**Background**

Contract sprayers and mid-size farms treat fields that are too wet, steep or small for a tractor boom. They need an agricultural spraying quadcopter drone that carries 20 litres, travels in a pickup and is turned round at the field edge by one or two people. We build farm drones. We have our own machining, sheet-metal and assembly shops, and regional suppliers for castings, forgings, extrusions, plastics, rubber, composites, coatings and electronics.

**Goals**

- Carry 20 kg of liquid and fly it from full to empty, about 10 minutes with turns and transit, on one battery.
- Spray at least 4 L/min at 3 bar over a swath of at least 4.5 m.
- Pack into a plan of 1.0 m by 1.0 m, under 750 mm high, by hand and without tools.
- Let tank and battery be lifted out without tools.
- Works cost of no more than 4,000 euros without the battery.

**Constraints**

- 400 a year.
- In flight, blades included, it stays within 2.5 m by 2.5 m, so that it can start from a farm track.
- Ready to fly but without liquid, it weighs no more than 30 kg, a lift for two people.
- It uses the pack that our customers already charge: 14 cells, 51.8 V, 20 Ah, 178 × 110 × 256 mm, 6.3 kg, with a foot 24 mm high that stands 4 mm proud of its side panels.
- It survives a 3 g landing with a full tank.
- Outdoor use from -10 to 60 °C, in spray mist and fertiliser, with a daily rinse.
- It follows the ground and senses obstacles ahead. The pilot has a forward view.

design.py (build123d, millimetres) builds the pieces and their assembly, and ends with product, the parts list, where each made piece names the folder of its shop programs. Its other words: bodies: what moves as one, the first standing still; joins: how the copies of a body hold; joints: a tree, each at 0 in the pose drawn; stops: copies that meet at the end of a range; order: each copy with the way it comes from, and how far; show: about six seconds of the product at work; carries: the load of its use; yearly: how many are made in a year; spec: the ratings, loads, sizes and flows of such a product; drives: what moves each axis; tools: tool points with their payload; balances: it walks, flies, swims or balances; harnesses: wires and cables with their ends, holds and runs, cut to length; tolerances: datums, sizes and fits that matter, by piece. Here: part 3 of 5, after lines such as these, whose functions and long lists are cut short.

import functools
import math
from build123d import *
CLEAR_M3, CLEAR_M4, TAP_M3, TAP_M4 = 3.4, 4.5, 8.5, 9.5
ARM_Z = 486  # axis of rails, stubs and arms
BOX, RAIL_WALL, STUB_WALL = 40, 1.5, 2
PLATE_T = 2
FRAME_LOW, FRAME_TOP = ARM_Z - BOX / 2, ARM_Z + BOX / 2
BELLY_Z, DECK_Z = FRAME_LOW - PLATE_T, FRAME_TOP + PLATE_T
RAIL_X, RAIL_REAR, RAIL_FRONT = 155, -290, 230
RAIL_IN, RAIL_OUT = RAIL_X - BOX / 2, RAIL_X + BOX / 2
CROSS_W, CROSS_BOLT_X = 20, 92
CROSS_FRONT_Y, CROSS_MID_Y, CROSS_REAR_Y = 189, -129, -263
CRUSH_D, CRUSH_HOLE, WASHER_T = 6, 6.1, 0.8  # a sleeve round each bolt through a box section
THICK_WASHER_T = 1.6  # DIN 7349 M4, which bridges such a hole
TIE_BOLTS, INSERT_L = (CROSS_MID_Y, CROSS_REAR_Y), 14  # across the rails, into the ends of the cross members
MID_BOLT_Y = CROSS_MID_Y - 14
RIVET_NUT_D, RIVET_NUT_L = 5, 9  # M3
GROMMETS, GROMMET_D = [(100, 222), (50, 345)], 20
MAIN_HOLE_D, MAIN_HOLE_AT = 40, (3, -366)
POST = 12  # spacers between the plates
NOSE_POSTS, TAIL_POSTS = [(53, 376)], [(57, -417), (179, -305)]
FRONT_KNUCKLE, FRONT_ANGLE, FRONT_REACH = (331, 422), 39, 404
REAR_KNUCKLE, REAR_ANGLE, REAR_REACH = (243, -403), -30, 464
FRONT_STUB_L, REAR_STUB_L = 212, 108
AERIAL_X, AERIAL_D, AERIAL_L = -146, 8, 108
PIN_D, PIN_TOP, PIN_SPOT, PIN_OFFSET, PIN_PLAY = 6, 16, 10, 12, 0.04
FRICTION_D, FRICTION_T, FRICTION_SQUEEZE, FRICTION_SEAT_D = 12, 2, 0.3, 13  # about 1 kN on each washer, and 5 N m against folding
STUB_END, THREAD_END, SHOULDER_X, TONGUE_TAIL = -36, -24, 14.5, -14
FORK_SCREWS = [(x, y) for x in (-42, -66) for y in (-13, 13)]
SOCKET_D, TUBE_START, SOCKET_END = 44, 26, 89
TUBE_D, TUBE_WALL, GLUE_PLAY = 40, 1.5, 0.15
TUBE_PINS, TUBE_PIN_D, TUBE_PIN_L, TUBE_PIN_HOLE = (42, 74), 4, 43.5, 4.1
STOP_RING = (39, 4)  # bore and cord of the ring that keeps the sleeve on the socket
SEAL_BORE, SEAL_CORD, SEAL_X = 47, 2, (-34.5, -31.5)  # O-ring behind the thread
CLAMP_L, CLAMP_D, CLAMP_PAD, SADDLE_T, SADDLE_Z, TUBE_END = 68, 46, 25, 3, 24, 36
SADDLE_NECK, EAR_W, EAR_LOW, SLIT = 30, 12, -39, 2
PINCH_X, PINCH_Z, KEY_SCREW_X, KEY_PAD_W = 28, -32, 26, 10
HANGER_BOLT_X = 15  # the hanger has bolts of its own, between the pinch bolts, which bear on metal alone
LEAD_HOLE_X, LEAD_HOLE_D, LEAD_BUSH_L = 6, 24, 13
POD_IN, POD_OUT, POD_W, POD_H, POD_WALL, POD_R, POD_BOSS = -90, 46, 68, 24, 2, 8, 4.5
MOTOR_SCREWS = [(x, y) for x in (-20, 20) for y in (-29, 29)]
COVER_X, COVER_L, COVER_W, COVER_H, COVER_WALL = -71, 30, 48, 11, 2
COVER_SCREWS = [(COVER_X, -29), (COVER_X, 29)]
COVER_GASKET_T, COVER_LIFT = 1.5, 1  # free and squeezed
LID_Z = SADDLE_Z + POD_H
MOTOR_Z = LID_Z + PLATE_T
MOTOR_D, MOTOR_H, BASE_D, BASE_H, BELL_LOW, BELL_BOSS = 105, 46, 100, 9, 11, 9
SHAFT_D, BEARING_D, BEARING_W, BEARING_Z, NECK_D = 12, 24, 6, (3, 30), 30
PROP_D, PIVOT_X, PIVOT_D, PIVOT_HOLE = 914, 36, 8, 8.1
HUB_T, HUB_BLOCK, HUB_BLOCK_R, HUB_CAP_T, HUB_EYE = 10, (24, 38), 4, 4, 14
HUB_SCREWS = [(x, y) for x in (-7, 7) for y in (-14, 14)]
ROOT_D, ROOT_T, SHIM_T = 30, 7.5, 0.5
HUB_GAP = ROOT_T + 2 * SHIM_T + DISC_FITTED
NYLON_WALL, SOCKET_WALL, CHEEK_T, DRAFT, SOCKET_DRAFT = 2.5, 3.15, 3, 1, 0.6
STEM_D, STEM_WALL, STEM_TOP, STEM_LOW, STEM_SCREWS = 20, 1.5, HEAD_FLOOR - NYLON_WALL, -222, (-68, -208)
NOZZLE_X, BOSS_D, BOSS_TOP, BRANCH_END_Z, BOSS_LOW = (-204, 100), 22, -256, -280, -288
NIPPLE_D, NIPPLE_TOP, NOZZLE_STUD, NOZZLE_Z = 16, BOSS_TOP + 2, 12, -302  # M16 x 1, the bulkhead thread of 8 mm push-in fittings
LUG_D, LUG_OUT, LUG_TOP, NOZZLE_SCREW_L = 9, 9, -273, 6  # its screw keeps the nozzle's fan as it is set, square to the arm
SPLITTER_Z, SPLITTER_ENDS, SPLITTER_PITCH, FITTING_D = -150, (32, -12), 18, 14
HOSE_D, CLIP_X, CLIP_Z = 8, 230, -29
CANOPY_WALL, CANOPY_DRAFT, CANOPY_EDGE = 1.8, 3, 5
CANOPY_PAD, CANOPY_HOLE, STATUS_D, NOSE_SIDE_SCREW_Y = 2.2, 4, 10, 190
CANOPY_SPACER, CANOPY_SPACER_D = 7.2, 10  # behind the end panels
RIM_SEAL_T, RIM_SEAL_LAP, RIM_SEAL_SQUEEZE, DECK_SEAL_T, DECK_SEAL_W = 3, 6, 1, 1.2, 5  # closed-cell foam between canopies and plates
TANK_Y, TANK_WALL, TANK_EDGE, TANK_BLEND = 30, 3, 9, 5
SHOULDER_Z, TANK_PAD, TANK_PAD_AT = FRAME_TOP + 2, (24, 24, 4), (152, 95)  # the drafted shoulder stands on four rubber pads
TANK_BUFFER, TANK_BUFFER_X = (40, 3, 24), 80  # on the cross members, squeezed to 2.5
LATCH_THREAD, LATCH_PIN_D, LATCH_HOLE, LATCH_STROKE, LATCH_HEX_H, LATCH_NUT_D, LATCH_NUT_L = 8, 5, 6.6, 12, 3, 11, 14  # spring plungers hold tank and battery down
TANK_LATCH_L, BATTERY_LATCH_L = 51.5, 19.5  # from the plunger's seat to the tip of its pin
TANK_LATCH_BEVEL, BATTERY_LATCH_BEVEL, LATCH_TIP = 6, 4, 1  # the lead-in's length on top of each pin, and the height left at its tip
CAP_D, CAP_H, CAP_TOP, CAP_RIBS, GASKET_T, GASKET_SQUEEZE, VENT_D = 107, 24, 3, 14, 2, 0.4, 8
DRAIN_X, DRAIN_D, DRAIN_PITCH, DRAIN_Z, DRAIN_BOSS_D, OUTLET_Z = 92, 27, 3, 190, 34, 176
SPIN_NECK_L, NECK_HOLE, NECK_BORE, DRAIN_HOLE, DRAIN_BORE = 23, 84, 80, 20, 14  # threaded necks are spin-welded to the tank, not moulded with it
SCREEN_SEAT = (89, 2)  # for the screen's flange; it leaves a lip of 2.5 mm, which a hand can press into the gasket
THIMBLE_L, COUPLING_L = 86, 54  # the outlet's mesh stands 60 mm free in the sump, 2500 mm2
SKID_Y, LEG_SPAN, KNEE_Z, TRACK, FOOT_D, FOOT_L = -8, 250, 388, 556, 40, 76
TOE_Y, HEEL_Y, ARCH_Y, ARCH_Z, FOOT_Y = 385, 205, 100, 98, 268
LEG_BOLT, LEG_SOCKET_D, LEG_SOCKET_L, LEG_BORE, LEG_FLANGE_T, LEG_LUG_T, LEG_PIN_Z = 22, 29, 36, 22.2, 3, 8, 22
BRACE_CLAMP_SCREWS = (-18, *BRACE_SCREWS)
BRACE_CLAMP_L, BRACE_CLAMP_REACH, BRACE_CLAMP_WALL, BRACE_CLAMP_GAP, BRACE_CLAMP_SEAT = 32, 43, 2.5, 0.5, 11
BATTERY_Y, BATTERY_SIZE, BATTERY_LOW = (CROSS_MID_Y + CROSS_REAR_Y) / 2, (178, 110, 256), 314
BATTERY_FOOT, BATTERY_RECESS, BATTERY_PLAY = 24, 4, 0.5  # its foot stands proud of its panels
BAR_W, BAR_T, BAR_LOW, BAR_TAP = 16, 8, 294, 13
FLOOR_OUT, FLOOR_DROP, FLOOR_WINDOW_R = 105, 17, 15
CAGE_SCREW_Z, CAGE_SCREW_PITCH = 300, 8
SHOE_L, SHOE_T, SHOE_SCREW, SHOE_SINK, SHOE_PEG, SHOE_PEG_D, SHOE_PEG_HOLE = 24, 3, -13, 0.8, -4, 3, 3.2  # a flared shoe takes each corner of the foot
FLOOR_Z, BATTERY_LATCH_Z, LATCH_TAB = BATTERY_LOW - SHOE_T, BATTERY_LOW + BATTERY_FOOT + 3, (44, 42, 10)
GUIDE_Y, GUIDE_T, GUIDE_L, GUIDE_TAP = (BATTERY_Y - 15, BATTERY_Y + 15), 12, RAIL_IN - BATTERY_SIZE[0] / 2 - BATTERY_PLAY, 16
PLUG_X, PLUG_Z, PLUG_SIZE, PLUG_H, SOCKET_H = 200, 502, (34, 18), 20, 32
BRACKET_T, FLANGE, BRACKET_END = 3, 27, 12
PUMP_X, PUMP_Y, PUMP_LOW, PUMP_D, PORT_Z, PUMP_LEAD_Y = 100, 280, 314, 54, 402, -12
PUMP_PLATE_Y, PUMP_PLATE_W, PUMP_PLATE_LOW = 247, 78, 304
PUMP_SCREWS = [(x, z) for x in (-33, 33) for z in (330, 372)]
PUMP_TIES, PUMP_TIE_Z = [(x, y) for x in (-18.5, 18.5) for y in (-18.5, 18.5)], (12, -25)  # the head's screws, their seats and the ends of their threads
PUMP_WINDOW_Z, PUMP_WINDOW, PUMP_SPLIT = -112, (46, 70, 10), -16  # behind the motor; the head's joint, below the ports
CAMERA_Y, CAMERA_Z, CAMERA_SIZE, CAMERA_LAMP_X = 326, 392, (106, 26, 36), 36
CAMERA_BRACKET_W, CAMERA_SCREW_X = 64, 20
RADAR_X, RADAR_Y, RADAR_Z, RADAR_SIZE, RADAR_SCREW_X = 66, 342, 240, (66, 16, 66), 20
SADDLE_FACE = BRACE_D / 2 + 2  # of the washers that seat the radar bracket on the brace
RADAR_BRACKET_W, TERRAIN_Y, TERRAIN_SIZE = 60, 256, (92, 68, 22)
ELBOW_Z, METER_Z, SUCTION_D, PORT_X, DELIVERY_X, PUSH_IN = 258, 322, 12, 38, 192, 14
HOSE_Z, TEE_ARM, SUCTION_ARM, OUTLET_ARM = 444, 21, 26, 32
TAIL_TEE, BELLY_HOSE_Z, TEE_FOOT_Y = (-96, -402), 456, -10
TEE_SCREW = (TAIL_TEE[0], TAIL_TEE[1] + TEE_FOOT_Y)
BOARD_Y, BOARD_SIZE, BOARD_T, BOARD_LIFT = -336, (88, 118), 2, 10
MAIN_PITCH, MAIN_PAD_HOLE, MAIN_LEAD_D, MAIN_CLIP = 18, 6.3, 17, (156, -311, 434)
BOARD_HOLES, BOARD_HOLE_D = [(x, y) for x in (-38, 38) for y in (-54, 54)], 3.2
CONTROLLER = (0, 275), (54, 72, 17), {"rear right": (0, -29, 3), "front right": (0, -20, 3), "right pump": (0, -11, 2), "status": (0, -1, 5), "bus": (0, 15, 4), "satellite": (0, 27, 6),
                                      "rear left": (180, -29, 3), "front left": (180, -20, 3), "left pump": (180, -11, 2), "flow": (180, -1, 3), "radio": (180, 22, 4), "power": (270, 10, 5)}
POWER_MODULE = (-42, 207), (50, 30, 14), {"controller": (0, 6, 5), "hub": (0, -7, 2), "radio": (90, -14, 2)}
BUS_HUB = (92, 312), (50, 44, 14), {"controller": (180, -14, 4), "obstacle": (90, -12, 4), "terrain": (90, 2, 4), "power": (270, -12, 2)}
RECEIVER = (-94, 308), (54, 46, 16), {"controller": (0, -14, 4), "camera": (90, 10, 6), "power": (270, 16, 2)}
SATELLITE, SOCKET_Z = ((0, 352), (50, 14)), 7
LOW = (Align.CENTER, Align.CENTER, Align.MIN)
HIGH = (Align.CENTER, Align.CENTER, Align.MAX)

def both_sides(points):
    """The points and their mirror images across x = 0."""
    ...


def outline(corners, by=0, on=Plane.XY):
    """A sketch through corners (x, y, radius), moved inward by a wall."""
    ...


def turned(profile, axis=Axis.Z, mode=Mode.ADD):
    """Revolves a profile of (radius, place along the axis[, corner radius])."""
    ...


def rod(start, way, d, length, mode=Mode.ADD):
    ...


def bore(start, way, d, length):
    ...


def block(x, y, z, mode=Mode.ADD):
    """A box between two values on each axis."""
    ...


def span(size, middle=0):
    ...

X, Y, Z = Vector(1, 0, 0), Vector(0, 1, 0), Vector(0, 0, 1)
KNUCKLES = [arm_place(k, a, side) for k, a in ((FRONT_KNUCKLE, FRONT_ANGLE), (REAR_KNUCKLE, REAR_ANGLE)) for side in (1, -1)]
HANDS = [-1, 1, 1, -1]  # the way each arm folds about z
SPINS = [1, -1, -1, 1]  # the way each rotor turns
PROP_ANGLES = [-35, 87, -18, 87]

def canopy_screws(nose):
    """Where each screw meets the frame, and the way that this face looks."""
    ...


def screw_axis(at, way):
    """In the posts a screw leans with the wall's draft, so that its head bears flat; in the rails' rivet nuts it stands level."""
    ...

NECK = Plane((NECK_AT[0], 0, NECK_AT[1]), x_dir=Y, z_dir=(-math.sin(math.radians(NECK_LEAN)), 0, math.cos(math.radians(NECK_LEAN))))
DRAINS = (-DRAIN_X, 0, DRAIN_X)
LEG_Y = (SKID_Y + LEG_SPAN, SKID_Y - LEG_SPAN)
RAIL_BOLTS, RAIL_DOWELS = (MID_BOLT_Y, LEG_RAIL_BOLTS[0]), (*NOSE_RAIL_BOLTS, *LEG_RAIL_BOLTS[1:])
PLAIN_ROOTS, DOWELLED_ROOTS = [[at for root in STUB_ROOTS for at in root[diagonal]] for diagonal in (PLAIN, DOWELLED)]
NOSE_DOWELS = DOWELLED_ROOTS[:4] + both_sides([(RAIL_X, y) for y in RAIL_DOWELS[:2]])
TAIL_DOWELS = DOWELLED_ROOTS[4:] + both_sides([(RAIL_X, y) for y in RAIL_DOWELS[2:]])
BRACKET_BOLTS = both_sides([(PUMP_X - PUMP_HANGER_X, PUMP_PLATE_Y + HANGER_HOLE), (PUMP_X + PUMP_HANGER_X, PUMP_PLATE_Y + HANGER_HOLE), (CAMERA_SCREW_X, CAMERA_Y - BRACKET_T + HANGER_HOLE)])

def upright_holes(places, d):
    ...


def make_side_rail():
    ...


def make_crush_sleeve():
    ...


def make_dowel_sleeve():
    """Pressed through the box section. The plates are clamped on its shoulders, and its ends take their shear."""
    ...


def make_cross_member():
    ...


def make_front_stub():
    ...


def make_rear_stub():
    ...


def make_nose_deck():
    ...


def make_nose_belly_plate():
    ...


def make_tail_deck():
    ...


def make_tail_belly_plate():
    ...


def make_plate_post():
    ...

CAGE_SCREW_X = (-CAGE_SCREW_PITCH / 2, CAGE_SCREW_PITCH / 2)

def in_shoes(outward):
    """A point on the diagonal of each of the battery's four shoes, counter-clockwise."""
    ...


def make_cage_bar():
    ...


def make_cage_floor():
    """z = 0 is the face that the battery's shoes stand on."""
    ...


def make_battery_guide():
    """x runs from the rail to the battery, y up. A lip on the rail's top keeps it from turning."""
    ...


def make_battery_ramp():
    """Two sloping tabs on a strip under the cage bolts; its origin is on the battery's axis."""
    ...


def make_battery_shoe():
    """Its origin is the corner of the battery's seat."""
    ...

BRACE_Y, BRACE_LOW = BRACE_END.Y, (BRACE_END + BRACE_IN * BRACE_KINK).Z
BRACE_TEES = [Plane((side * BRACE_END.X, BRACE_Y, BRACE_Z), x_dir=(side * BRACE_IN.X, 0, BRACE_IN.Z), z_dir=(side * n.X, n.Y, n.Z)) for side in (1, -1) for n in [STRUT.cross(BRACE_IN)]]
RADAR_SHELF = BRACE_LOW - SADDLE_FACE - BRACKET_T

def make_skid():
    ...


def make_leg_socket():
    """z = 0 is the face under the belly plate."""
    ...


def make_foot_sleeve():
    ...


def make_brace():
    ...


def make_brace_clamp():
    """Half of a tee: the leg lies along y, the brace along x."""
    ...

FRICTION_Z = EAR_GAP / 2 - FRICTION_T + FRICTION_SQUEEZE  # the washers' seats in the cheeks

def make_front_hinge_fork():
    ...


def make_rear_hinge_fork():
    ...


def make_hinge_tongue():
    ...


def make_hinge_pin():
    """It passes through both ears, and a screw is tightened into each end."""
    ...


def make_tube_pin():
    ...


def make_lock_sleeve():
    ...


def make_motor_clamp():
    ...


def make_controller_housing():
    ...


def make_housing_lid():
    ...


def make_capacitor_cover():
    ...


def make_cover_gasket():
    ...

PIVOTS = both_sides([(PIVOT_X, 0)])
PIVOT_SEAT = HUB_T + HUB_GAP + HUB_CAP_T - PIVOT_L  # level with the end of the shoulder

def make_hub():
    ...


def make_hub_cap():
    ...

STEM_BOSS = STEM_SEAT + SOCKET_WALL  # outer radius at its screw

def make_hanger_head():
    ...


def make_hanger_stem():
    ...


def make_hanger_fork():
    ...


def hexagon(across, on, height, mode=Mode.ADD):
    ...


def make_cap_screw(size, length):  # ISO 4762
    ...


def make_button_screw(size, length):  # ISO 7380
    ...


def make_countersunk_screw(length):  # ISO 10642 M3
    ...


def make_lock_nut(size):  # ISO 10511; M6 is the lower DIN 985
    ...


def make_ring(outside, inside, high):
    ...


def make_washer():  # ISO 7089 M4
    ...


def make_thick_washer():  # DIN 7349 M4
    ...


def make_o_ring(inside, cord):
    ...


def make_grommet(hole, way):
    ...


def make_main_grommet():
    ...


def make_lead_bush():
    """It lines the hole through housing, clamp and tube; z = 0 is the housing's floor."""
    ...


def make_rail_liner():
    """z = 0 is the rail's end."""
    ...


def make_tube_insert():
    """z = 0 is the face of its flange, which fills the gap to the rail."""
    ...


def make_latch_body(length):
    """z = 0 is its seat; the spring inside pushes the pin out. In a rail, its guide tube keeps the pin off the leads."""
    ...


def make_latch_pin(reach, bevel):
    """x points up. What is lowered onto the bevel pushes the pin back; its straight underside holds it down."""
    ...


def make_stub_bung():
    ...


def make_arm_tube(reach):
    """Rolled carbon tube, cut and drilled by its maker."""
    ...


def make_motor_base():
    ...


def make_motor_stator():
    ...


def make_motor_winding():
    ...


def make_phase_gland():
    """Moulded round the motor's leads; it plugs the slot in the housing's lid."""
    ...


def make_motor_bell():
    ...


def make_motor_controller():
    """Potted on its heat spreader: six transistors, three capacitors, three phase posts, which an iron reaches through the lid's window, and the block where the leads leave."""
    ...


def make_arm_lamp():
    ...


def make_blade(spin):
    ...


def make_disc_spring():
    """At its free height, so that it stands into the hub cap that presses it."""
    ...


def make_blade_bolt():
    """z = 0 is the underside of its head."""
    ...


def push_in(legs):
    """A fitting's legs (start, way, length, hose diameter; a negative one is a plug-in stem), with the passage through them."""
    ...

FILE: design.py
def make_arm_clip():
    with BuildPart() as clip:
        with BuildSketch(Plane.YZ):
            Circle(TUBE_D / 2 + 1.5)
            with Locations((0, CLIP_Z + 1)):
                RectangleRounded(13, 17, 4)
            Circle(TUBE_D / 2, mode=Mode.SUBTRACT)
            with Locations((0, CLIP_Z)):
                Circle(HOSE_D / 2, mode=Mode.SUBTRACT)
        extrude(amount=4, both=True)
    return clip.part


def make_clip(d, z):
    """Its origin is the axis of the hose or lead, along x at the height z."""
    drop = BELLY_Z - z
    with BuildPart() as clip:
        rod(-X * 4, X, d + 4, 8)
        block(span(8), span(4), (0, drop))
        block(span(d + 8), span(d + 8), (drop - 2, drop))
        bore(-X * 4, X, d, 8)
    return clip.part


def make_pump_body():
    """Motor, foot and crankcase; z = 0 is the axis of the ports."""
    low, foot = PUMP_LOW - PORT_Z, PUMP_PLATE_Y + BRACKET_T - PUMP_Y
    with BuildPart() as pump:
        turned([(0, low), (PUMP_D / 2, low, 4), (PUMP_D / 2, -40), (PUMP_D / 2 + 1.5, -38), (PUMP_D / 2 + 1.5, PUMP_SPLIT), (0, PUMP_SPLIT)])
        block(span(PUMP_PLATE_W - 2), (foot, foot + 6), (PUMP_SCREWS[0][1] - PORT_Z - 6, PUMP_SCREWS[1][1] - PORT_Z + 6))
        for x, y in PUMP_TIES:
            rod((x, y, PUMP_SPLIT), -Z, 8, 20)
            bore((x, y, PUMP_TIE_Z[1]), Z, 3, 20)
        turned([(0, low + 3), (4, low + 3), (4, low + 9), (16.5, low + 9), (16.5, -46), (4, -46), (4, -38), (16, -38), (16, -22), (0, -22)], mode=Mode.SUBTRACT)
        bore((0, PUMP_LEAD_Y, low), Z, 5, 10)  # where its leads leave
        for x, z in PUMP_SCREWS:
            bore((x, foot, z - PORT_Z), Y, 3, 6)
    return pump.part


def make_pump_head():
    """Its valves let in at -x and out at +x, as its arrow shows. It fits its four tie screws either way round."""
    with BuildPart() as head:
        turned([(0, PUMP_SPLIT), (PUMP_D / 2 - 1, PUMP_SPLIT), (PUMP_D / 2 - 1, 14, 4), (14, 14), (13, 24, 2), (0, 24)])
        for x, y in PUMP_TIES:
            rod((x, y, PUMP_SPLIT), Z, 8, PUMP_TIE_Z[0] - PUMP_SPLIT)
            bore((x, y, PUMP_TIE_Z[0]), Z, 7, 5)
        upright_holes(PUMP_TIES, CLEAR_M3)
        extrude(outline([(-8, -1.5), (2, -1.5), (2, -4), (9, 0), (2, 4), (2, 1.5), (-8, 1.5)], on=Plane.XY.offset(24)), 0.6, dir=Z)
        push_in([((0, 0, 0), X * side, PORT_X, SUCTION_D) for side in (1, -1)])
    return head.part


def make_pump_shaft():
    low = PUMP_LOW - PORT_Z
    with BuildPart() as shaft:
        turned([(0, low + 3), (3.98, low + 3), (3.98, low + 10), (16, low + 10), (16, -47), (6, -47), (6, -46.1), (3.98, -46.1), (3.98, -34), (0, -34)])
        rod((1.5, 0, -35), Z, 22, 10)  # the eccentric and its bearing
    return shaft.part


def make_flow_meter():
    with BuildPart() as meter:
        Box(26, 28, 40)
        fillet(meter.edges().filter_by(Axis.Y), 6)
        bore(-Z * 20, Z, SUCTION_D, 40)
    return meter.part


def make_meter_pipe():
    ends = ELBOW_Z + SUCTION_ARM - PUSH_IN - METER_Z, PORT_Z - SUCTION_ARM + PUSH_IN - METER_Z
    with BuildPart() as pipe:
        rod(Z * ends[0], Z, SUCTION_D, ends[1] - ends[0])
        for side in (1, -1):
            hexagon(15, Plane.XY.offset(side * 20), side * 9)
        bore(Z * ends[0], Z, 8, 200)
    return pipe.part


def make_drain_cap():
    """z = 0 is the neck's mouth."""
    with BuildPart() as cap:
        turned([(0, -5), (16.5, -5, 2), (16.5, SPIN_NECK_L - 2), (DRAIN_D / 2, SPIN_NECK_L - 2), (DRAIN_D / 2, 0), (0, 0)])
        with PolarLocations(17.3, 12):
            Cylinder(1.6, 60, mode=Mode.SUBTRACT)
    return cap.part


def make_outlet_strainer():
    axis, sump = OUTLET_Z - DRAIN_Z, SPIN_NECK_L + TANK_WALL
    with BuildPart() as outlet:
        add(make_drain_cap())
        rod(Z * (axis - 9), Z, 19, 5 - axis)
        rod((0, 0, 0), Z, DRAIN_BORE - 0.5, THIMBLE_L)
        for z in range(sump, THIMBLE_L, 20):
            block(span(7), span(DRAIN_BORE), (z, z + 18), Mode.SUBTRACT)
            block(span(DRAIN_BORE), span(7), (z, z + 18), Mode.SUBTRACT)
        push_in([(Z * axis, Y, OUTLET_ARM, SUCTION_D)])
        bore(Z * (axis - 5), Z, DRAIN_BORE - 3.5, THIMBLE_L + 3 - axis)
    return outlet.part


def make_tank_coupling():
    """Its stem stands in the tank's outlet. The button frees the hose's half, and a valve in the other shuts the tank."""
    with BuildPart() as coupling:
        turned([(0, 1), (10.5, 1, 2), (10.5, 28, 1), (7, 28), (7, 30), (9.5, 30), (9.5, 34), (0, 34)], Axis.Y)
        block((0, 13), (18, 26), span(10))
        push_in([(Y * 20, -Y, 20 + PUSH_IN, -SUCTION_D), (Y * 20, Y, COUPLING_L - 20, SUCTION_D)])
    return coupling.part


def make_inlet_screen():
    r, rim, seat = NECK_BORE / 2 - 0.3, SCREEN_SEAT[0] / 2 - 1, -SCREEN_SEAT[1]
    with BuildPart() as screen:
        turned([(rim, seat + 1.5), (rim, seat), (r, seat), (r, -8), (r - 8, -40), (0, -40), (0, -39), (r - 9, -39), (r - 1.5, -8), (r - 1.5, seat + 1.5)])
        with PolarLocations(24, 6):
            Cylinder(9, 100, mode=Mode.SUBTRACT)
    return screen.part


def make_vent_valve():
    with BuildPart() as valve:
        turned([(1, -CAP_TOP - 2), (VENT_D / 2 - 0.5, -CAP_TOP - 2), (VENT_D / 2 + 0.6, -CAP_TOP), (VENT_D / 2, -CAP_TOP), (VENT_D / 2, 0), (7, 0), (7, 3, 1.5), (1, 3)])
        block(span(3), (6, 26), (0, 1.2))  # its pull tab
        rod(Y * 28, Z, 9, 2)
    return valve.part


# ================================================================ electrics
def make_distribution_board():
    with BuildPart() as board:
        with BuildSketch():
            Rectangle(*BOARD_SIZE)
            with Locations(*BOARD_HOLES):
                Circle(BOARD_HOLE_D / 2, mode=Mode.SUBTRACT)
            with Locations(*[(0, y) for y in span(MAIN_PITCH, MAIN_HOLE_AT[1] - BOARD_Y)]):
                Circle(MAIN_PAD_HOLE / 2, mode=Mode.SUBTRACT)
        extrude(amount=BOARD_T)
    return board.part


def case(size, radius, z=0, mode=Mode.ADD):
    with BuildSketch(Plane.XY.offset(z), mode=Mode.PRIVATE) as plan:
        RectangleRounded(*size[:2], radius)
    extrude(plan.sketch, size[2], mode=mode)


BATTERY_GLAND, GLAND_WAY = Vector(BATTERY_SIZE[0] / 2 + 10, 0, BATTERY_SIZE[2] - 4), Z.rotate(Axis.Y, 15)


def make_battery():
    wide, deep, high = BATTERY_SIZE
    with BuildPart() as battery:
        case(BATTERY_SIZE, 6)
        chamfer(battery.edges().group_by(Axis.Z)[0], 1.5)
        for side in (1, -1):
            block(span(wide - 44), span(2 * BATTERY_RECESS, side * deep / 2), (BATTERY_FOOT, high - 44), Mode.SUBTRACT)  # panels between the corner posts
            block(span(2 * BATTERY_RECESS, side * wide / 2), span(deep - 36), (BATTERY_FOOT, high - 110), Mode.SUBTRACT)
            block(span(26, side * (wide / 2 - 16)), span(deep - 12), (high, high + 6))  # strap anchors
            block(span(76), span(26, side * 32), (high - 0.8, high), Mode.SUBTRACT)
            for y in (-38, -29, -20, 20, 29, 38):
                block(span(12, side * (wide / 2 - 20)), span(3, y), (high + 5, high + 6), Mode.SUBTRACT)  # their grooves
            for y in span(deep - 24):
                bore((side * (wide / 2 - 8.5), y, high + 6), -Z, 7, 1)  # plugs over the lid's screws
        for z in (BATTERY_FOOT - 1, high - 30):  # seams of foot and lid
            with BuildSketch(Plane.XY.offset(z)):
                Rectangle(2 * wide, 2 * deep)
                RectangleRounded(wide - 1, deep - 1, 5.5, mode=Mode.SUBTRACT)
            extrude(amount=0.5, mode=Mode.SUBTRACT)
        rod(BATTERY_GLAND, -GLAND_WAY, 24, 24)  # where the lead leaves
        rod((-22, 32, high - 1), Z, 15, 1.5)  # button
        for k in range(4):
            rod((-4 + 11 * k, 32, high - 1), Z, 4, 1.2)  # charge lamps
        reach, top = wide / 2 - 8, high + 6
        with BuildSketch(Plane.XZ):  # carrying strap
            with BuildLine():
                ThreePointArc((-reach, top), (0, top + 30), (reach, top))
                ThreePointArc((4 - reach, top), (0, top + 27.5), (reach - 4, top))
                Line((-reach, top), (4 - reach, top))
                Line((reach, top), (reach - 4, top))
            make_face()
        extrude(amount=12.5, both=True)
    return battery.part


def make_battery_plug():
    with BuildPart() as plug:
        case((*PLUG_SIZE, PLUG_H), 6)
        case((PLUG_SIZE[0] - 4, PLUG_SIZE[1] - 4, 14), 4, -14)
    return plug.part


def make_battery_socket():
    """z = 0 is its mouth; its flange lies on the right rail."""
    back = RAIL_OUT - PLUG_X
    with BuildPart() as socket:
        case((PLUG_SIZE[0] + 2, PLUG_SIZE[1] + 2, SOCKET_H), 6, -SOCKET_H)
        block((back, 0), span(12), (-SOCKET_H, 0))
        block((back, back + 3), span(44), (-SOCKET_H, 0))
        case((PLUG_SIZE[0] - 3.9, PLUG_SIZE[1] - 3.9, 15), 4, -15, Mode.SUBTRACT)
        for y in GUIDE_Y:
            bore((back, y - BATTERY_Y, ARM_Z - PLUG_Z), X, CLEAR_M4, 3)
    return socket.part


def socket_mouth(size, turn, offset):
    """The mouth of a socket in the side of a case that looks along x turned by so many degrees."""
    out = X.rotate(Axis.Z, turn)
    row = X if turn % 180 else Y
    return Plane(out * size[turn % 180 // 90] / 2 + row * offset + Z * SOCKET_Z, x_dir=row, z_dir=out)


def make_module(size, sockets):
    with BuildPart() as module:
        case(size, 3)
        chamfer(module.edges().group_by(Axis.Z)[-1], 1)
        for turn, offset, pins in sockets.values():
            with Locations(socket_mouth(size, turn, offset)):
                Box(1.25 * pins + 1.7, 4.6, 3.2, align=HIGH, mode=Mode.SUBTRACT)  # JST GH
    return module.part


def make_receiver():
    with BuildPart() as receiver:
        add(make_module(*RECEIVER[1:]))
        case((30, 30, 5), 3, RECEIVER[1][2])
        with Locations((0, 0, RECEIVER[1][2] + 1)):
            with PolarLocations(9, 7):  # its fan's grille
                Cylinder(3.4, 5, align=LOW, mode=Mode.SUBTRACT)
    return receiver.part


def make_satellite_unit():
    d, high = SATELLITE[1]
    with BuildPart() as unit:
        turned([(0, 0), (d / 2, 0), (d / 2, high, 5), (0, high)])
    return unit.part


def make_status_lamp():
    with BuildPart() as lamp:
        case((26, 10, 30), 2)
        rod((0, 0, BOX / 2), -Y, STATUS_D - 2, 12)
    return lamp.part


def make_aerial():
    with BuildPart() as aerial:
        turned([(0, 4), (3, 4), (3, 0), (AERIAL_D / 2 + 0.5, 0), (AERIAL_D / 2 + 0.5, -12), (AERIAL_D / 2, -13), (AERIAL_D / 2, -AERIAL_L, 3), (0, -AERIAL_L)])
    return aerial.part


def make_camera():
    """Its back lies on y = 0."""
    wide, deep, high = CAMERA_SIZE
    with BuildPart() as camera:
        with BuildSketch(Plane.XZ):
            SlotOverall(wide, high)
            RectangleRounded(wide / 2, high + 10, 4)
        extrude(amount=-deep)
        turned([(0, deep), (10, deep), (9, deep + 8), (6, deep + 8), (5, deep + 5), (0, deep + 6)], Axis.Y)
        for side in (1, -1):
            bore((side * CAMERA_LAMP_X, deep, 0), -Y, 20, 3)
            bore((side * CAMERA_SCREW_X, 0, 0), Y, 3, 8)
    return camera.part


def make_camera_lamp():
    with BuildPart() as lamp:
        turned([(0, 0), (10, 0), (10, 5, 1.5), (0, 5)], Axis.Y)
    return lamp.part


def make_obstacle_radar():
    """Its back lies on z = 0."""
    wide, deep, high = RADAR_SIZE
    with BuildPart() as radar:
        case((wide, high, deep), 7)
        for x in (-RADAR_SCREW_X, RADAR_SCREW_X):
            bore(X * x, Z, 3, 8)
    return radar.part


def make_radome():
    wide, deep, high = RADAR_SIZE
    with BuildPart() as radome:
        case((wide - 6, high - 6, 2), 5, deep)
    return radome.part


def make_terrain_radar():
    """Its back lies on z = 0."""
    with BuildPart() as radar:
        add(make_module(TERRAIN_SIZE, {}))
        for x in (-RADAR_SCREW_X, RADAR_SCREW_X):
            bore(X * x, Z, 3, 8)
    return radar.part


# ================================================================ where each copy stands
def facing(at, way):
    """A place whose z points along way: for a screw, the way it comes from."""
    return Location(Plane(at, z_dir=way))


def each(frames, places):
    return [frame * place for frame in frames for place in places]


def level(points, z, way=Z):
    return [facing((x, y, z), way) for x, y in points]


def both_faces(points, half):
    """Screws from +y and from -y at each (x, z)."""
    return [facing((x, side * half, z), Y * side) for x, z in points for side in (1, -1)]


def on_rails(stations, x):
    """Right and left at each y, looking outward."""
    return [facing((side * x, y, ARM_Z), X * side) for y in stations for side in (1, -1)]


def with_nuts(bolts):
    """Those of the frame's bolts that don't go into a leg socket."""
    return [at for at in bolts if all(math.dist(at, other) > 1 for other in SOCKET_BOLTS)]


def canopy_heads(across, pad):
    """The heads of the canopies' screws that stand along x or along y. A level one touches the leaning wall with its rim."""
    axes = [(Vector(at), screw_axis(at, way)) for nose in (True, False) for at, way in canopy_screws(nose) if way.dot(across)]
    return [facing(at + way * (pad + CANOPY_WALL + (0 if way.Z else 0.15)), way) for at, way in axes]


HERE, HALF_TURN = Location(), Rot(0, 0, 180)
REACHES = [FRONT_REACH, FRONT_REACH, REAR_REACH, REAR_REACH]
HINGES = [knuckle * Rot(0 if hand > 0 else 180, 0, 0) for knuckle, hand in zip(KNUCKLES, HANDS)]
PODS = [knuckle * Pos(reach, 0, 0) for knuckle, reach in zip(KNUCKLES, REACHES)]
HOSE_SIDES = [pod * (HALF_TURN if hand > 0 else HERE) for pod, hand in zip(PODS, HANDS)]  # +y away from the fold
MOTORS = each(PODS, [Pos(0, 0, MOTOR_Z)])
ROTORS = [Pos(motor.position) * Rot(0, 0, angle) for motor, angle in zip(MOTORS, PROP_ANGLES)]
HUB_TOP = MOTOR_H + HUB_T + HUB_GAP + HUB_CAP_T
ROOTS = [turn * Pos(PIVOT_X, 0, MOTOR_H + HUB_T + SHIM_T + ROOT_T / 2) for turn in (HERE, HALF_TURN)]
NOZZLES = [Pos(NOZZLE_X[0], 0, NOZZLE_Z) * HALF_TURN, Pos(NOZZLE_X[1], 0, NOZZLE_Z)]
TANK = Pos(0, TANK_Y, 0)
MOUTH = TANK * Location(NECK)
PUMPS = [Pos(side * PUMP_X, PUMP_Y, PORT_Z) for side in (1, -1)]
BATTERY = Pos(0, BATTERY_Y, BATTERY_LOW)
CAMERA = Pos(0, CAMERA_Y, CAMERA_Z)
RADAR = Pos(RADAR_X, RADAR_Y, RADAR_Z) * Rot(-90, 0, 0)
TERRAIN = Pos(RADAR_X, TERRAIN_Y, RADAR_SHELF) * Rot(180, 0, 0)
TEES = [Location(tee) for tee in BRACE_TEES]
LEGS = both_sides([(RAIL_X, y) for y in LEG_Y])
BARS = both_sides([(CROSS_BOLT_X, CROSS_MID_Y), (CROSS_BOLT_X, CROSS_REAR_Y)])
POSTS = both_sides(NOSE_POSTS + TAIL_POSTS)
SOCKET_BOLTS = [(x, y + along) for x, y in LEGS for along in (-LEG_BOLT, LEG_BOLT)]
THROUGH = with_nuts(PLAIN_ROOTS) + both_sides([(CROSS_BOLT_X, CROSS_FRONT_Y)])
DOWEL_BOLTS = with_nuts(NOSE_DOWELS + TAIL_DOWELS)
MID_RAIL = both_sides([(RAIL_X, MID_BOLT_Y)])
UPRIGHT_BOLTS = PLAIN_ROOTS + both_sides([*[(RAIL_X, y) for y in RAIL_BOLTS], *[(CROSS_BOLT_X, y) for y in (CROSS_FRONT_Y, CROSS_MID_Y, CROSS_REAR_Y)]])
LATCH_SEATS = [((RAIL_OUT, TANK_Y, ARM_Z), X), ((-RAIL_OUT, TANK_Y, ARM_Z), -X), ((-FLOOR_OUT, BATTERY_Y, BATTERY_LATCH_Z), -X)]
LATCHES = [Location(Plane(at, x_dir=Z, z_dir=way)) for at, way in LATCH_SEATS]  # bevels up
CAGE_SEATS = [facing((x + across, y + math.copysign(BAR_T / 2, y - BATTERY_Y), CAGE_SCREW_Z), Y * (y - BATTERY_Y)) for x, y in BARS for across in CAGE_SCREW_X]
STANDOFFS = [(x, BOARD_Y + y) for x, y in BOARD_HOLES]
BOARD_Z = FRAME_LOW + BOARD_LIFT
POST_PLACES = [Pos(x, y, ARM_Z) * Rot(0, 0, turn) for (x, y), turn in zip(POSTS, (90, 90, -90, -90, 0, 180))]
CHEEK_Y, STEM_BOLT_Y = EAR_W / 2 + CHEEK_T - 0.03, STEM_BOSS + 0.03

PLACES = {
    "Side rail": [Pos(RAIL_X, 0, ARM_Z), Pos(-RAIL_X, 0, ARM_Z) * Rot(0, 180, 0)],
    "Crush sleeve": level(UPRIGHT_BOLTS, FRAME_TOP) + on_rails(GUIDE_Y + TIE_BOLTS, RAIL_OUT),
    "Dowel sleeve": level(NOSE_DOWELS + TAIL_DOWELS, ARM_Z),
    "Rail liner": [facing((side * RAIL_X, y, ARM_Z), Y * y) for side in (1, -1) for y in (RAIL_FRONT, RAIL_REAR)],
    "Frame washer": level(MID_RAIL, FRAME_TOP) + level(DOWEL_BOLTS + SOCKET_BOLTS, DECK_Z) + level(DOWEL_BOLTS, BELLY_Z, -Z),
    "Side washer": on_rails(TIE_BOLTS, RAIL_OUT) + on_rails(GUIDE_Y, RAIL_OUT)[1::2],
    "Rivet nut": [facing((side * (RAIL_OUT - RIVET_NUT_L), NOSE_SIDE_SCREW_Y, ARM_Z), X * side) for side in (1, -1)],
    "Cross member": [Pos(0, y, ARM_Z) for y in (CROSS_FRONT_Y, CROSS_MID_Y, CROSS_REAR_Y)],
    "Tube insert": on_rails(TIE_BOLTS, RAIL_IN),
    "Tie bolt, thread lock": on_rails(TIE_BOLTS, RAIL_OUT + WASHER_T),
    "Nose belly plate": [Pos(0, 0, BELLY_Z)],
    "Tail belly plate": [Pos(0, 0, BELLY_Z)],
    "Nose deck": [Pos(0, 0, FRAME_TOP)],
    "Tail deck": [Pos(0, 0, FRAME_TOP)],
    "Plate post": POST_PLACES,
    "Post screw, thread lock": level(POSTS, BELLY_Z, -Z) + level(POSTS, DECK_Z),
    "Front stub": KNUCKLES[:2],
    "Rear stub": KNUCKLES[2:],
    "Stub bung": [knuckle * Pos(STUB_END - length, 0, 0) for knuckle, length in zip(KNUCKLES, [FRONT_STUB_L] * 2 + [REAR_STUB_L] * 2)],
    "Frame bolt": level(THROUGH, DECK_Z) + level(MID_RAIL, FRAME_TOP + THICK_WASHER_T),
    "Dowel bolt": level(DOWEL_BOLTS, DECK_Z + THICK_WASHER_T),
    "Frame nut": level(THROUGH + MID_RAIL, BELLY_Z, -Z) + level(DOWEL_BOLTS, BELLY_Z - THICK_WASHER_T, -Z),
    "Grommet": level(both_sides(GROMMETS), BELLY_Z) + level(both_sides(GROMMETS), FRAME_TOP),
    "Main grommet": [Pos(*MAIN_HOLE_AT, BELLY_Z)],
    "Leg socket": [Pos(x, y, BELLY_Z) * Rot(0, 0, 90) for x, y in LEGS],
    "Socket bolt, thread lock": level(SOCKET_BOLTS, DECK_Z + THICK_WASHER_T),
    "Skid": [Pos(RAIL_X, SKID_Y, 0), Pos(-RAIL_X, SKID_Y, 0) * HALF_TURN],
    "Foot sleeve": [facing((side * TRACK / 2, SKID_Y + y - FOOT_L / 2, FOOT_D / 2), Y) for side in (1, -1) for y in (FOOT_Y, -FOOT_Y)],
    "Skid bolt": [facing((x + math.copysign(LEG_SOCKET_D / 2 - 0.5, x), y, BELLY_Z - LEG_PIN_Z), X * x) for x, y in LEGS],
    "Skid nut": [facing((x - math.copysign(LEG_SOCKET_D / 2 - 0.5, x), y, BELLY_Z - LEG_PIN_Z), -X * x) for x, y in LEGS],
    "Brace": [Pos(0, BRACE_Y, 0)],

    "Brace clamp": each(TEES, [HERE, Rot(180, 0, 0)]),
    "Brace bolt": each(TEES, level([(x, 0) for x in BRACE_CLAMP_SCREWS], BRACE_CLAMP_SEAT)),
    "Brace nut": each(TEES, level([(x, 0) for x in BRACE_CLAMP_SCREWS], -BRACE_CLAMP_SEAT, -Z)),
    "Cage bar": [Pos(x, y, 0) for x, y in BARS],
    "Battery ramp": [Pos(0, BATTERY_Y, FRAME_TOP), Pos(0, BATTERY_Y, DECK_Z) * HALF_TURN],
    "Cage bolt, thread lock": level(BARS[:2], FRAME_TOP + PLATE_T) + level(BARS[2:], DECK_Z + PLATE_T),
    "Cage floor": [Pos(0, BATTERY_Y, FLOOR_Z)],
    "Battery shoe": each([BATTERY], [Pos(x, y, 0) * Rot(0, 0, 90 * k) for k, (x, y) in enumerate(in_shoes(0))]),
    "Shoe screw": each([BATTERY], level(in_shoes(SHOE_SCREW), -SHOE_SINK)),
    "Shoe nut": each([BATTERY], level(in_shoes(SHOE_SCREW), -SHOE_T - PLATE_T, -Z)),
    "Cage screw": CAGE_SEATS,
    "Cage nut": each(CAGE_SEATS, [facing(-Z * (BAR_T + PLATE_T), -Z)]),
    "Battery guide": [Location(Plane((side * RAIL_IN, y, ARM_Z), x_dir=-X * side, z_dir=Y * side)) for side in (1, -1) for y in GUIDE_Y],
    "Latch nut": each(LATCHES, [Pos(0, 0, -LATCH_NUT_L)]),
    "Tank latch": LATCHES[:2],
    "Tank latch pin": LATCHES[:2],
    "Battery latch": LATCHES[2:],
    "Battery latch pin": LATCHES[2:],
    "Guide bolt": [facing((x, y, ARM_Z), X * x) for x in (RAIL_OUT + 3, -RAIL_OUT - WASHER_T) for y in GUIDE_Y],
    "Front hinge fork": HINGES[:2],
    "Rear hinge fork": HINGES[2:],
    "Fork screw, thread lock": each(KNUCKLES, level(FORK_SCREWS, BOX / 2) + level(FORK_SCREWS, -BOX / 2, -Z)),
    "Sleeve O-ring": each(KNUCKLES, [facing(X * sum(SEAL_X) / 2, X)]),
    "Hinge pin": each(HINGES, [Pos(0, PIN_OFFSET, 0)]),
    "Pin screw, thread lock": each(HINGES, [facing((0, PIN_OFFSET, side * PIN_TOP), Z * side) for side in (1, -1)]),
    "Friction washer": each(HINGES, [facing((0, PIN_OFFSET, side * FRICTION_Z), Z * side) for side in (1, -1)]),
    "Hinge tongue": HINGES,
    "Lock sleeve": KNUCKLES,
    "Sleeve stop ring": each(KNUCKLES, [facing(X * (SOCKET_END + STOP_RING[1] / 2), X)]),
    "Front arm tube": KNUCKLES[:2],
    "Rear arm tube": KNUCKLES[2:],
    "Tube pin": each(KNUCKLES, [facing(X * x, Y) for x in TUBE_PINS]),
    "Arm hose clip": each(KNUCKLES, [Pos(CLIP_X, 0, 0)]),
    "Motor clamp": PODS,
    "Key screw, thread lock": each(PODS, both_faces(both_sides([(KEY_SCREW_X, 0)]), CLAMP_PAD)),
    "Pinch bolt": each(HOSE_SIDES, [facing((x, EAR_W / 2, PINCH_Z), Y) for x in (-PINCH_X, PINCH_X)]),
    "Pinch nut": each(HOSE_SIDES, [facing((x, -EAR_W / 2, PINCH_Z), -Y) for x in (-PINCH_X, PINCH_X)]),
    "Controller housing": each(PODS, [Pos(0, 0, SADDLE_Z)]),
    "Lead bush": each(PODS, [Pos(LEAD_HOLE_X, 0, SADDLE_Z + POD_WALL)]),
    "Motor controller": each(PODS, [Pos(0, 0, SADDLE_Z + POD_WALL)]),
    "Housing lid": each(PODS, [Pos(0, 0, LID_Z)]),
    "Cover gasket": each(PODS, [Pos(COVER_X, 0, MOTOR_Z)]),
    "Capacitor cover": each(PODS, [Pos(COVER_X, 0, MOTOR_Z + COVER_LIFT)]),
    "Cover screw": each(PODS, level(COVER_SCREWS, MOTOR_Z + COVER_LIFT + COVER_WALL)),
    "Arm lamp": each(PODS, [Pos(TUBE_END, 0, 0)]),
    "Motor base": MOTORS,
    "Motor stator": MOTORS,
    "Motor winding": MOTORS,
    "Motor gland": MOTORS,
    "Motor bearing": each(MOTORS, [Pos(0, 0, z) for z in BEARING_Z]),
    "Motor bell": ROTORS,
    "Motor screw, thread lock": each(PODS, level(MOTOR_SCREWS, SADDLE_Z - SADDLE_T, -Z)),
    "Hub": each(ROTORS, [Pos(0, 0, MOTOR_H)]),
    "Hub cap": each(ROTORS, [Pos(0, 0, HUB_TOP - HUB_CAP_T)]),
    "Hub screw, thread lock": each(ROTORS, level(HUB_SCREWS, HUB_TOP)),
    "Propeller blade CCW": each([rotor for rotor, spin in zip(ROTORS, SPINS) if spin > 0], ROOTS),
    "Propeller blade CW": each([rotor for rotor, spin in zip(ROTORS, SPINS) if spin < 0], ROOTS),
    "Pivot washer": each(each(ROTORS, ROOTS), [Pos(0, 0, -ROOT_T / 2 - SHIM_T), Pos(0, 0, ROOT_T / 2)]),
    "Disc spring": each(each(ROTORS, ROOTS), [Pos(0, 0, ROOT_T / 2 + SHIM_T)]),
    "Pivot bolt": each(ROTORS, level(PIVOTS, HUB_TOP)),
    "Pivot nut": each(ROTORS, level(PIVOTS, MOTOR_H + PIVOT_SEAT, -Z)),
    "Hanger head": PODS,
    "Hanger washer": each(HOSE_SIDES, both_faces(both_sides([(HANGER_BOLT_X, PINCH_Z)]), CHEEK_Y)),
    "Hanger bolt": each(HOSE_SIDES, [facing((x, CHEEK_Y + WASHER_T, PINCH_Z), Y) for x in (-HANGER_BOLT_X, HANGER_BOLT_X)]),
    "Hanger nut": each(HOSE_SIDES, [facing((x, -CHEEK_Y - WASHER_T, PINCH_Z), -Y) for x in (-HANGER_BOLT_X, HANGER_BOLT_X)]),
    "Hanger stem": HOSE_SIDES,
    "Hanger fork": PODS,
    "Stem bolt": each(HOSE_SIDES, [facing((0, STEM_BOLT_Y, z), Y) for z in STEM_SCREWS]),
    "Stem nut": each(HOSE_SIDES, [facing((0, -STEM_BOLT_Y, z), -Y) for z in STEM_SCREWS]),
    "Hose splitter": each(HOSE_SIDES, [Pos(0, (STEM_D + FITTING_D + 1) / 2, SPLITTER_Z)]),
    "Splitter screw": each(HOSE_SIDES, [facing((0, STEM_D / 2 + FITTING_D + 1, SPLITTER_Z), Y)]),
    "Splitter nut": each(HOSE_SIDES, [facing((0, -STEM_D / 2, SPLITTER_Z), -Y)]),
    "Nozzle nipple": each(PODS, [Pos(x, 0, 0) for x in NOZZLE_X]),
    "Nozzle body": each(PODS, NOZZLES),
    "Nozzle cap": each(PODS, NOZZLES),
    "Nozzle screw": each(PODS, [facing((x + math.copysign(NIPPLE_D / 2 + NOZZLE_SCREW_L, x), 0, BRANCH_END_Z), X * x) for x in NOZZLE_X]),
    "Tank pad": each([TANK], [Pos(x, side * y, FRAME_TOP + TANK_PAD[2] / 2) for side in (1, -1) for x, y in both_sides([TANK_PAD_AT])]),
    "Tank buffer": each([TANK], [Pos(x, side * (CROSS_FRONT_Y - CROSS_MID_Y - CROSS_W - TANK_BUFFER[1]) / 2, ARM_Z) for side in (1, -1) for x in span(2 * TANK_BUFFER_X)]),
    "Tank": [TANK],
    "Filler neck": [MOUTH],
    "Drain neck": [TANK * Pos(x, 0, DRAIN_Z) * Rot(180, 0, 0) for x in DRAINS],
    "Filler cap": [MOUTH * Pos(0, 0, -GASKET_SQUEEZE)],
    "Cap gasket": [MOUTH],
    "Vent valve": [MOUTH * Pos(0, 0, GASKET_T - GASKET_SQUEEZE + CAP_TOP)],
    "Inlet screen": [MOUTH],
    "Drain cap": [TANK * Pos(x, 0, DRAIN_Z) for x in (DRAIN_X, -DRAIN_X)],
    "Outlet strainer": [TANK * Pos(0, 0, DRAIN_Z)],
    "Tank coupling": [TANK * Pos(0, OUTLET_ARM, OUTLET_Z)],
    "Pump bracket": [Pos(side * PUMP_X, PUMP_PLATE_Y, BELLY_Z) for side in (1, -1)],
    "Bracket bolt": level(BRACKET_BOLTS, FRAME_LOW),
    "Bracket nut": level(BRACKET_BOLTS, BELLY_Z - BRACKET_T, -Z),
    "Pump body": PUMPS,
    "Pump head": [PUMPS[0], PUMPS[1] * HALF_TURN],  # both draw from the tee between them
    "Pump head screw": each(PUMPS, level(PUMP_TIES, PUMP_TIE_Z[0])),
    "Pump shaft": PUMPS,
    "Pump screw, thread lock": [facing((side * PUMP_X + x, PUMP_PLATE_Y, z), -Y) for side in (1, -1) for x, z in PUMP_SCREWS],
    "Suction tee": [Pos(0, PUMP_Y, PORT_Z)],
    "Flow meter": [Pos(0, PUMP_Y, METER_Z)],
    "Flow meter pipe": [Pos(0, PUMP_Y, METER_Z)],
    "Suction elbow": [Pos(0, PUMP_Y, ELBOW_Z)],
    "Delivery tee": [Pos(DELIVERY_X, PUMP_Y, PORT_Z)],
    "Delivery elbow": [Pos(-DELIVERY_X, PUMP_Y, PORT_Z)],
    "Tail tee": [Pos(*TAIL_TEE, BELLY_HOSE_Z)],
    "Belly hose clip": level([(TEE_ARM - TAIL_TEE[0], TAIL_TEE[1]), *both_sides([(90, 366)])], BELLY_HOSE_Z),
    "Tee screw": level([TEE_SCREW], FRAME_LOW),
    "Hose clip": [Pos(8 - RAIL_OUT, y, HOSE_Z + PLATE_T) * Rot(0, 0, 90) for y in (70, -80)],
    "Main lead clip": [Pos(*MAIN_CLIP) * Rot(0, 0, 228)],
    "Camera bracket": [Pos(0, CAMERA_Y - BRACKET_T, BELLY_Z)],
    "Camera": [CAMERA],
    "Camera lamp": each([CAMERA], [Pos(side * CAMERA_LAMP_X, CAMERA_SIZE[1] - 3, 0) for side in (1, -1)]),
    "Camera screw": each([CAMERA], [facing((side * CAMERA_SCREW_X, -BRACKET_T, 0), -Y) for side in (1, -1)]),
    "Radar bracket": [Pos(RADAR_X, RADAR_Y, RADAR_SHELF)],
    "Radar bolt": level([(RADAR_X + side * RADAR_SCREW_X, BRACE_Y) for side in (1, -1)], BRACE_LOW + SADDLE_FACE),
    "Saddle washer": [Pos(RADAR_X + side * RADAR_SCREW_X, BRACE_Y, BRACE_LOW) * Rot(turn, 0, 0) for turn in (0, 180) for side in (1, -1)],
    "Radar nut": level([(RADAR_X + side * RADAR_SCREW_X, BRACE_Y) for side in (1, -1)], RADAR_SHELF, -Z),
    "Obstacle radar": [RADAR],
    "Radome": [RADAR],
    "Terrain radar": [TERRAIN],
    "Radar screw": each([RADAR, TERRAIN], level(both_sides([(RADAR_SCREW_X, 0)]), -BRACKET_T, -Z)),
    "Aerial": each(KNUCKLES[:2], [Pos(AERIAL_X, 0, -BOX / 2)]),
    "Distribution board": [Pos(0, BOARD_Y, BOARD_Z)],
    "Board standoff": level(STANDOFFS, FRAME_LOW),
    "Board screw": level(STANDOFFS, BELLY_Z, -Z) + level(STANDOFFS, BOARD_Z + BOARD_T),
    "Flight controller": [Pos(*CONTROLLER[0], DECK_Z)],
    "Power module": [Pos(*POWER_MODULE[0], DECK_Z)],
    "Bus hub": [Pos(*BUS_HUB[0], DECK_Z)],
    "Receiver": [Pos(*RECEIVER[0], DECK_Z)],
    "Satellite unit": [Pos(*SATELLITE[0], DECK_Z)],
    "Status lamp": [Pos(0, TAIL_POSTS[0][1], FRAME_LOW)],
    "Battery socket": [Pos(PLUG_X, BATTERY_Y, PLUG_Z)],
    "Battery plug": [Pos(PLUG_X, BATTERY_Y, PLUG_Z)],
    "Battery": [BATTERY],
    "Nose rim seal": [Pos(0, 0, BELLY_Z - RIM_SEAL_T)],
    "Tail rim seal": [Pos(0, 0, BELLY_Z - RIM_SEAL_T)],
    "Nose deck seal": [Pos(0, 0, DECK_Z)],
    "Tail deck seal": [Pos(0, 0, DECK_Z)],
    "Nose canopy": [HERE],
    "Tail canopy": [HERE],
    "Canopy pad": [facing(at, way) for nose in (True, False) for at, way in canopy_screws(nose) if way.X],
    "Canopy spacer": each(POST_PLACES[:4], [Pos(POST / 2, 0, 0)]),
    "Canopy side screw": canopy_heads(X, CANOPY_PAD),
    "Canopy end screw": canopy_heads(Y, CANOPY_SPACER),
}

INLET_STEM, OUTLET_STEM = PUMP_X - PORT_X + PUSH_IN, DELIVERY_X - PUMP_X - PORT_X + PUSH_IN


def placed(name, piece):
    return [place * piece for place in PLACES[name]]


if __name__ == "__main__":
    assembly = Compound(children=[
        *placed("Side rail", make_side_rail()),  # Side rail
        *placed("Crush sleeve", make_crush_sleeve()),  # Crush sleeve
        *placed("Dowel sleeve", make_dowel_sleeve()),  # Dowel sleeve
        *placed("Rail liner", make_rail_liner()),  # Rail liner
        *placed("Frame washer", make_thick_washer()),  # Frame washer
        *placed("Side washer", make_washer()),  # Side washer
        *placed("Rivet nut", make_ring(RIVET_NUT_D, 3, RIVET_NUT_L)),  # Rivet nut
        *placed("Cross member", make_cross_member()),  # Cross member
        *placed("Tube insert", make_tube_insert()),  # Tube insert
        *placed("Tie bolt, thread lock", make_cap_screw(4, 55)),  # Tie bolt, thread lock
        *placed("Nose belly plate", make_nose_belly_plate()),  # Nose belly plate
        *placed("Tail belly plate", make_tail_belly_plate()),  # Tail belly plate
        *placed("Nose deck", make_nose_deck()),  # Nose deck
        *placed("Tail deck", make_tail_deck()),  # Tail deck
        *placed("Plate post", make_plate_post()),  # Plate post
        *placed("Post screw, thread lock", make_button_screw(4, 10)),  # Post screw, thread lock
        *placed("Front stub", make_front_stub()),  # Front stub
        *placed("Rear stub", make_rear_stub()),  # Rear stub
        *placed("Stub bung", make_stub_bung()),  # Stub bung
        *placed("Frame bolt", make_cap_screw(4, 50)),  # Frame bolt
        *placed("Dowel bolt", make_cap_screw(4, 55)),  # Dowel bolt
        *placed("Frame nut", make_lock_nut(4)),  # Frame nut
        *placed("Grommet", make_grommet(GROMMET_D, 15)),  # Grommet
        *placed("Main grommet", make_main_grommet()),  # Main grommet
        *placed("Leg socket", make_leg_socket()),  # Leg socket
        *placed("Socket bolt, thread lock", make_cap_screw(4, 55)),  # Socket bolt, thread lock
        *placed("Skid", make_skid()),  # Skid
        *placed("Foot sleeve", make_foot_sleeve()),  # Foot sleeve
        *placed("Skid bolt", make_cap_screw(4, 35)),  # Skid bolt
        *placed("Skid nut", make_lock_nut(4)),  # Skid nut
        *placed("Brace", make_brace()),  # Brace
        *placed("Brace clamp", make_brace_clamp()),  # Brace clamp
        *placed("Brace bolt", make_button_screw(4, 30)),  # Brace bolt
        *placed("Brace nut", make_lock_nut(4)),  # Brace nut
        *placed("Cage bar", make_cage_bar()),  # Cage bar
        *placed("Battery ramp", make_battery_ramp()),  # Battery ramp
        *placed("Cage bolt, thread lock", make_cap_screw(4, 55)),  # Cage bolt, thread lock
        *placed("Cage floor", make_cage_floor()),  # Cage floor
        *placed("Battery shoe", make_battery_shoe()),  # Battery shoe
        *placed("Shoe screw", make_countersunk_screw(10)),  # Shoe screw
        *placed("Shoe nut", make_lock_nut(3)),  # Shoe nut
        *placed("Cage screw", make_cap_screw(3, 16)),  # Cage screw
        *placed("Cage nut", make_lock_nut(3)),  # Cage nut
        *placed("Battery guide", make_battery_guide()),  # Battery guide
        *placed("Latch nut", make_ring(LATCH_NUT_D, LATCH_THREAD, LATCH_NUT_L)),  # Latch nut
        *placed("Tank latch", make_latch_body(BOX)),  # Tank latch
        *placed("Tank latch pin", make_latch_pin(TANK_LATCH_L, TANK_LATCH_BEVEL)),  # Tank latch pin
        *placed("Battery latch", make_latch_body(LATCH_NUT_L)),  # Battery latch
        *placed("Battery latch pin", make_latch_pin(BATTERY_LATCH_L, BATTERY_LATCH_BEVEL)),  # Battery latch pin
        *placed("Guide bolt", make_cap_screw(4, 55)),  # Guide bolt
        *placed("Front hinge fork", make_front_hinge_fork()),  # Front hinge fork
        *placed("Rear hinge fork", make_rear_hinge_fork()),  # Rear hinge fork
        *placed("Fork screw, thread lock", make_cap_screw(4, 10)),  # Fork screw, thread lock
        *placed("Sleeve O-ring", make_o_ring(SEAL_BORE, SEAL_CORD)),  # Sleeve O-ring
        *placed("Hinge pin", make_hinge_pin()),  # Hinge pin
        *placed("Pin screw, thread lock", make_button_screw(4, 8)),  # Pin screw, thread lock
        *placed("Friction washer", make_ring(FRICTION_D, PIN_D, FRICTION_T)),  # Friction washer
        *placed("Hinge tongue", make_hinge_tongue()),  # Hinge tongue
        *placed("Lock sleeve", make_lock_sleeve()),  # Lock sleeve
        *placed("Sleeve stop ring", make_o_ring(*STOP_RING)),  # Sleeve stop ring
        *placed("Front arm tube", make_arm_tube(FRONT_REACH)),  # Front arm tube
        *placed("Rear arm tube", make_arm_tube(REAR_REACH)),  # Rear arm tube
        *placed("Tube pin", make_tube_pin()),  # Tube pin
        *placed("Arm hose clip", make_arm_clip()),  # Arm hose clip
        *placed("Motor clamp", make_motor_clamp()),  # Motor clamp
        *placed("Key screw, thread lock", make_button_screw(4, 8)),  # Key screw, thread lock
        *placed("Pinch bolt", make_cap_screw(4, 20)),  # Pinch bolt
        *placed("Pinch nut", make_lock_nut(4)),  # Pinch nut
        *placed("Controller housing", make_controller_housing()),  # Controller housing
        *placed("Lead bush", make_lead_bush()),  # Lead bush
        *placed("Motor controller", make_motor_controller()),  # Motor controller
        *placed("Housing lid", make_housing_lid()),  # Housing lid
        *placed("Cover gasket", make_cover_gasket()),  # Cover gasket
        *placed("Capacitor cover", make_capacitor_cover()),  # Capacitor cover
        *placed("Cover screw", make_cap_screw(3, 12)),  # Cover screw
        *placed("Arm lamp", make_arm_lamp()),  # Arm lamp
        *placed("Motor base", make_motor_base()),  # Motor base
        *placed("Motor stator", make_motor_stator()),  # Motor stator
        *placed("Motor winding", make_motor_winding()),  # Motor winding
        *placed("Motor gland", make_phase_gland()),  # Motor gland
        *placed("Motor bearing", make_ring(BEARING_D, SHAFT_D + 0.02, BEARING_W)),  # Motor bearing
        *placed("Motor bell", make_motor_bell()),  # Motor bell
        *placed("Motor screw, thread lock", make_cap_screw(4, 35)),  # Motor screw, thread lock
        *placed("Hub", make_hub()),  # Hub
        *placed("Hub cap", make_hub_cap()),  # Hub cap
        *placed("Hub screw, thread lock", make_button_screw(4, 30)),  # Hub screw, thread lock
        *placed("Propeller blade CCW", make_blade(1)),  # Propeller blade CCW
        *placed("Propeller blade CW", make_blade(-1)),  # Propeller blade CW
        *placed("Pivot washer", make_ring(24, PIVOT_D + 0.2, SHIM_T)),  # Pivot washer
        *placed("Disc spring", make_disc_spring()),  # Disc spring
        *placed("Pivot bolt", make_blade_bolt()),  # Pivot bolt
        *placed("Pivot nut", make_lock_nut(6)),  # Pivot nut
        *placed("Hanger head", make_hanger_head()),  # Hanger head
        *placed("Hanger washer", make_washer()),  # Hanger washer
        *placed("Hanger bolt", make_cap_screw(4, 30)),  # Hanger bolt
        *placed("Hanger nut", make_lock_nut(4)),  # Hanger nut
        *placed("Hanger stem", make_hanger_stem()),  # Hanger stem
        *placed("Hanger fork", make_hanger_fork()),  # Hanger fork
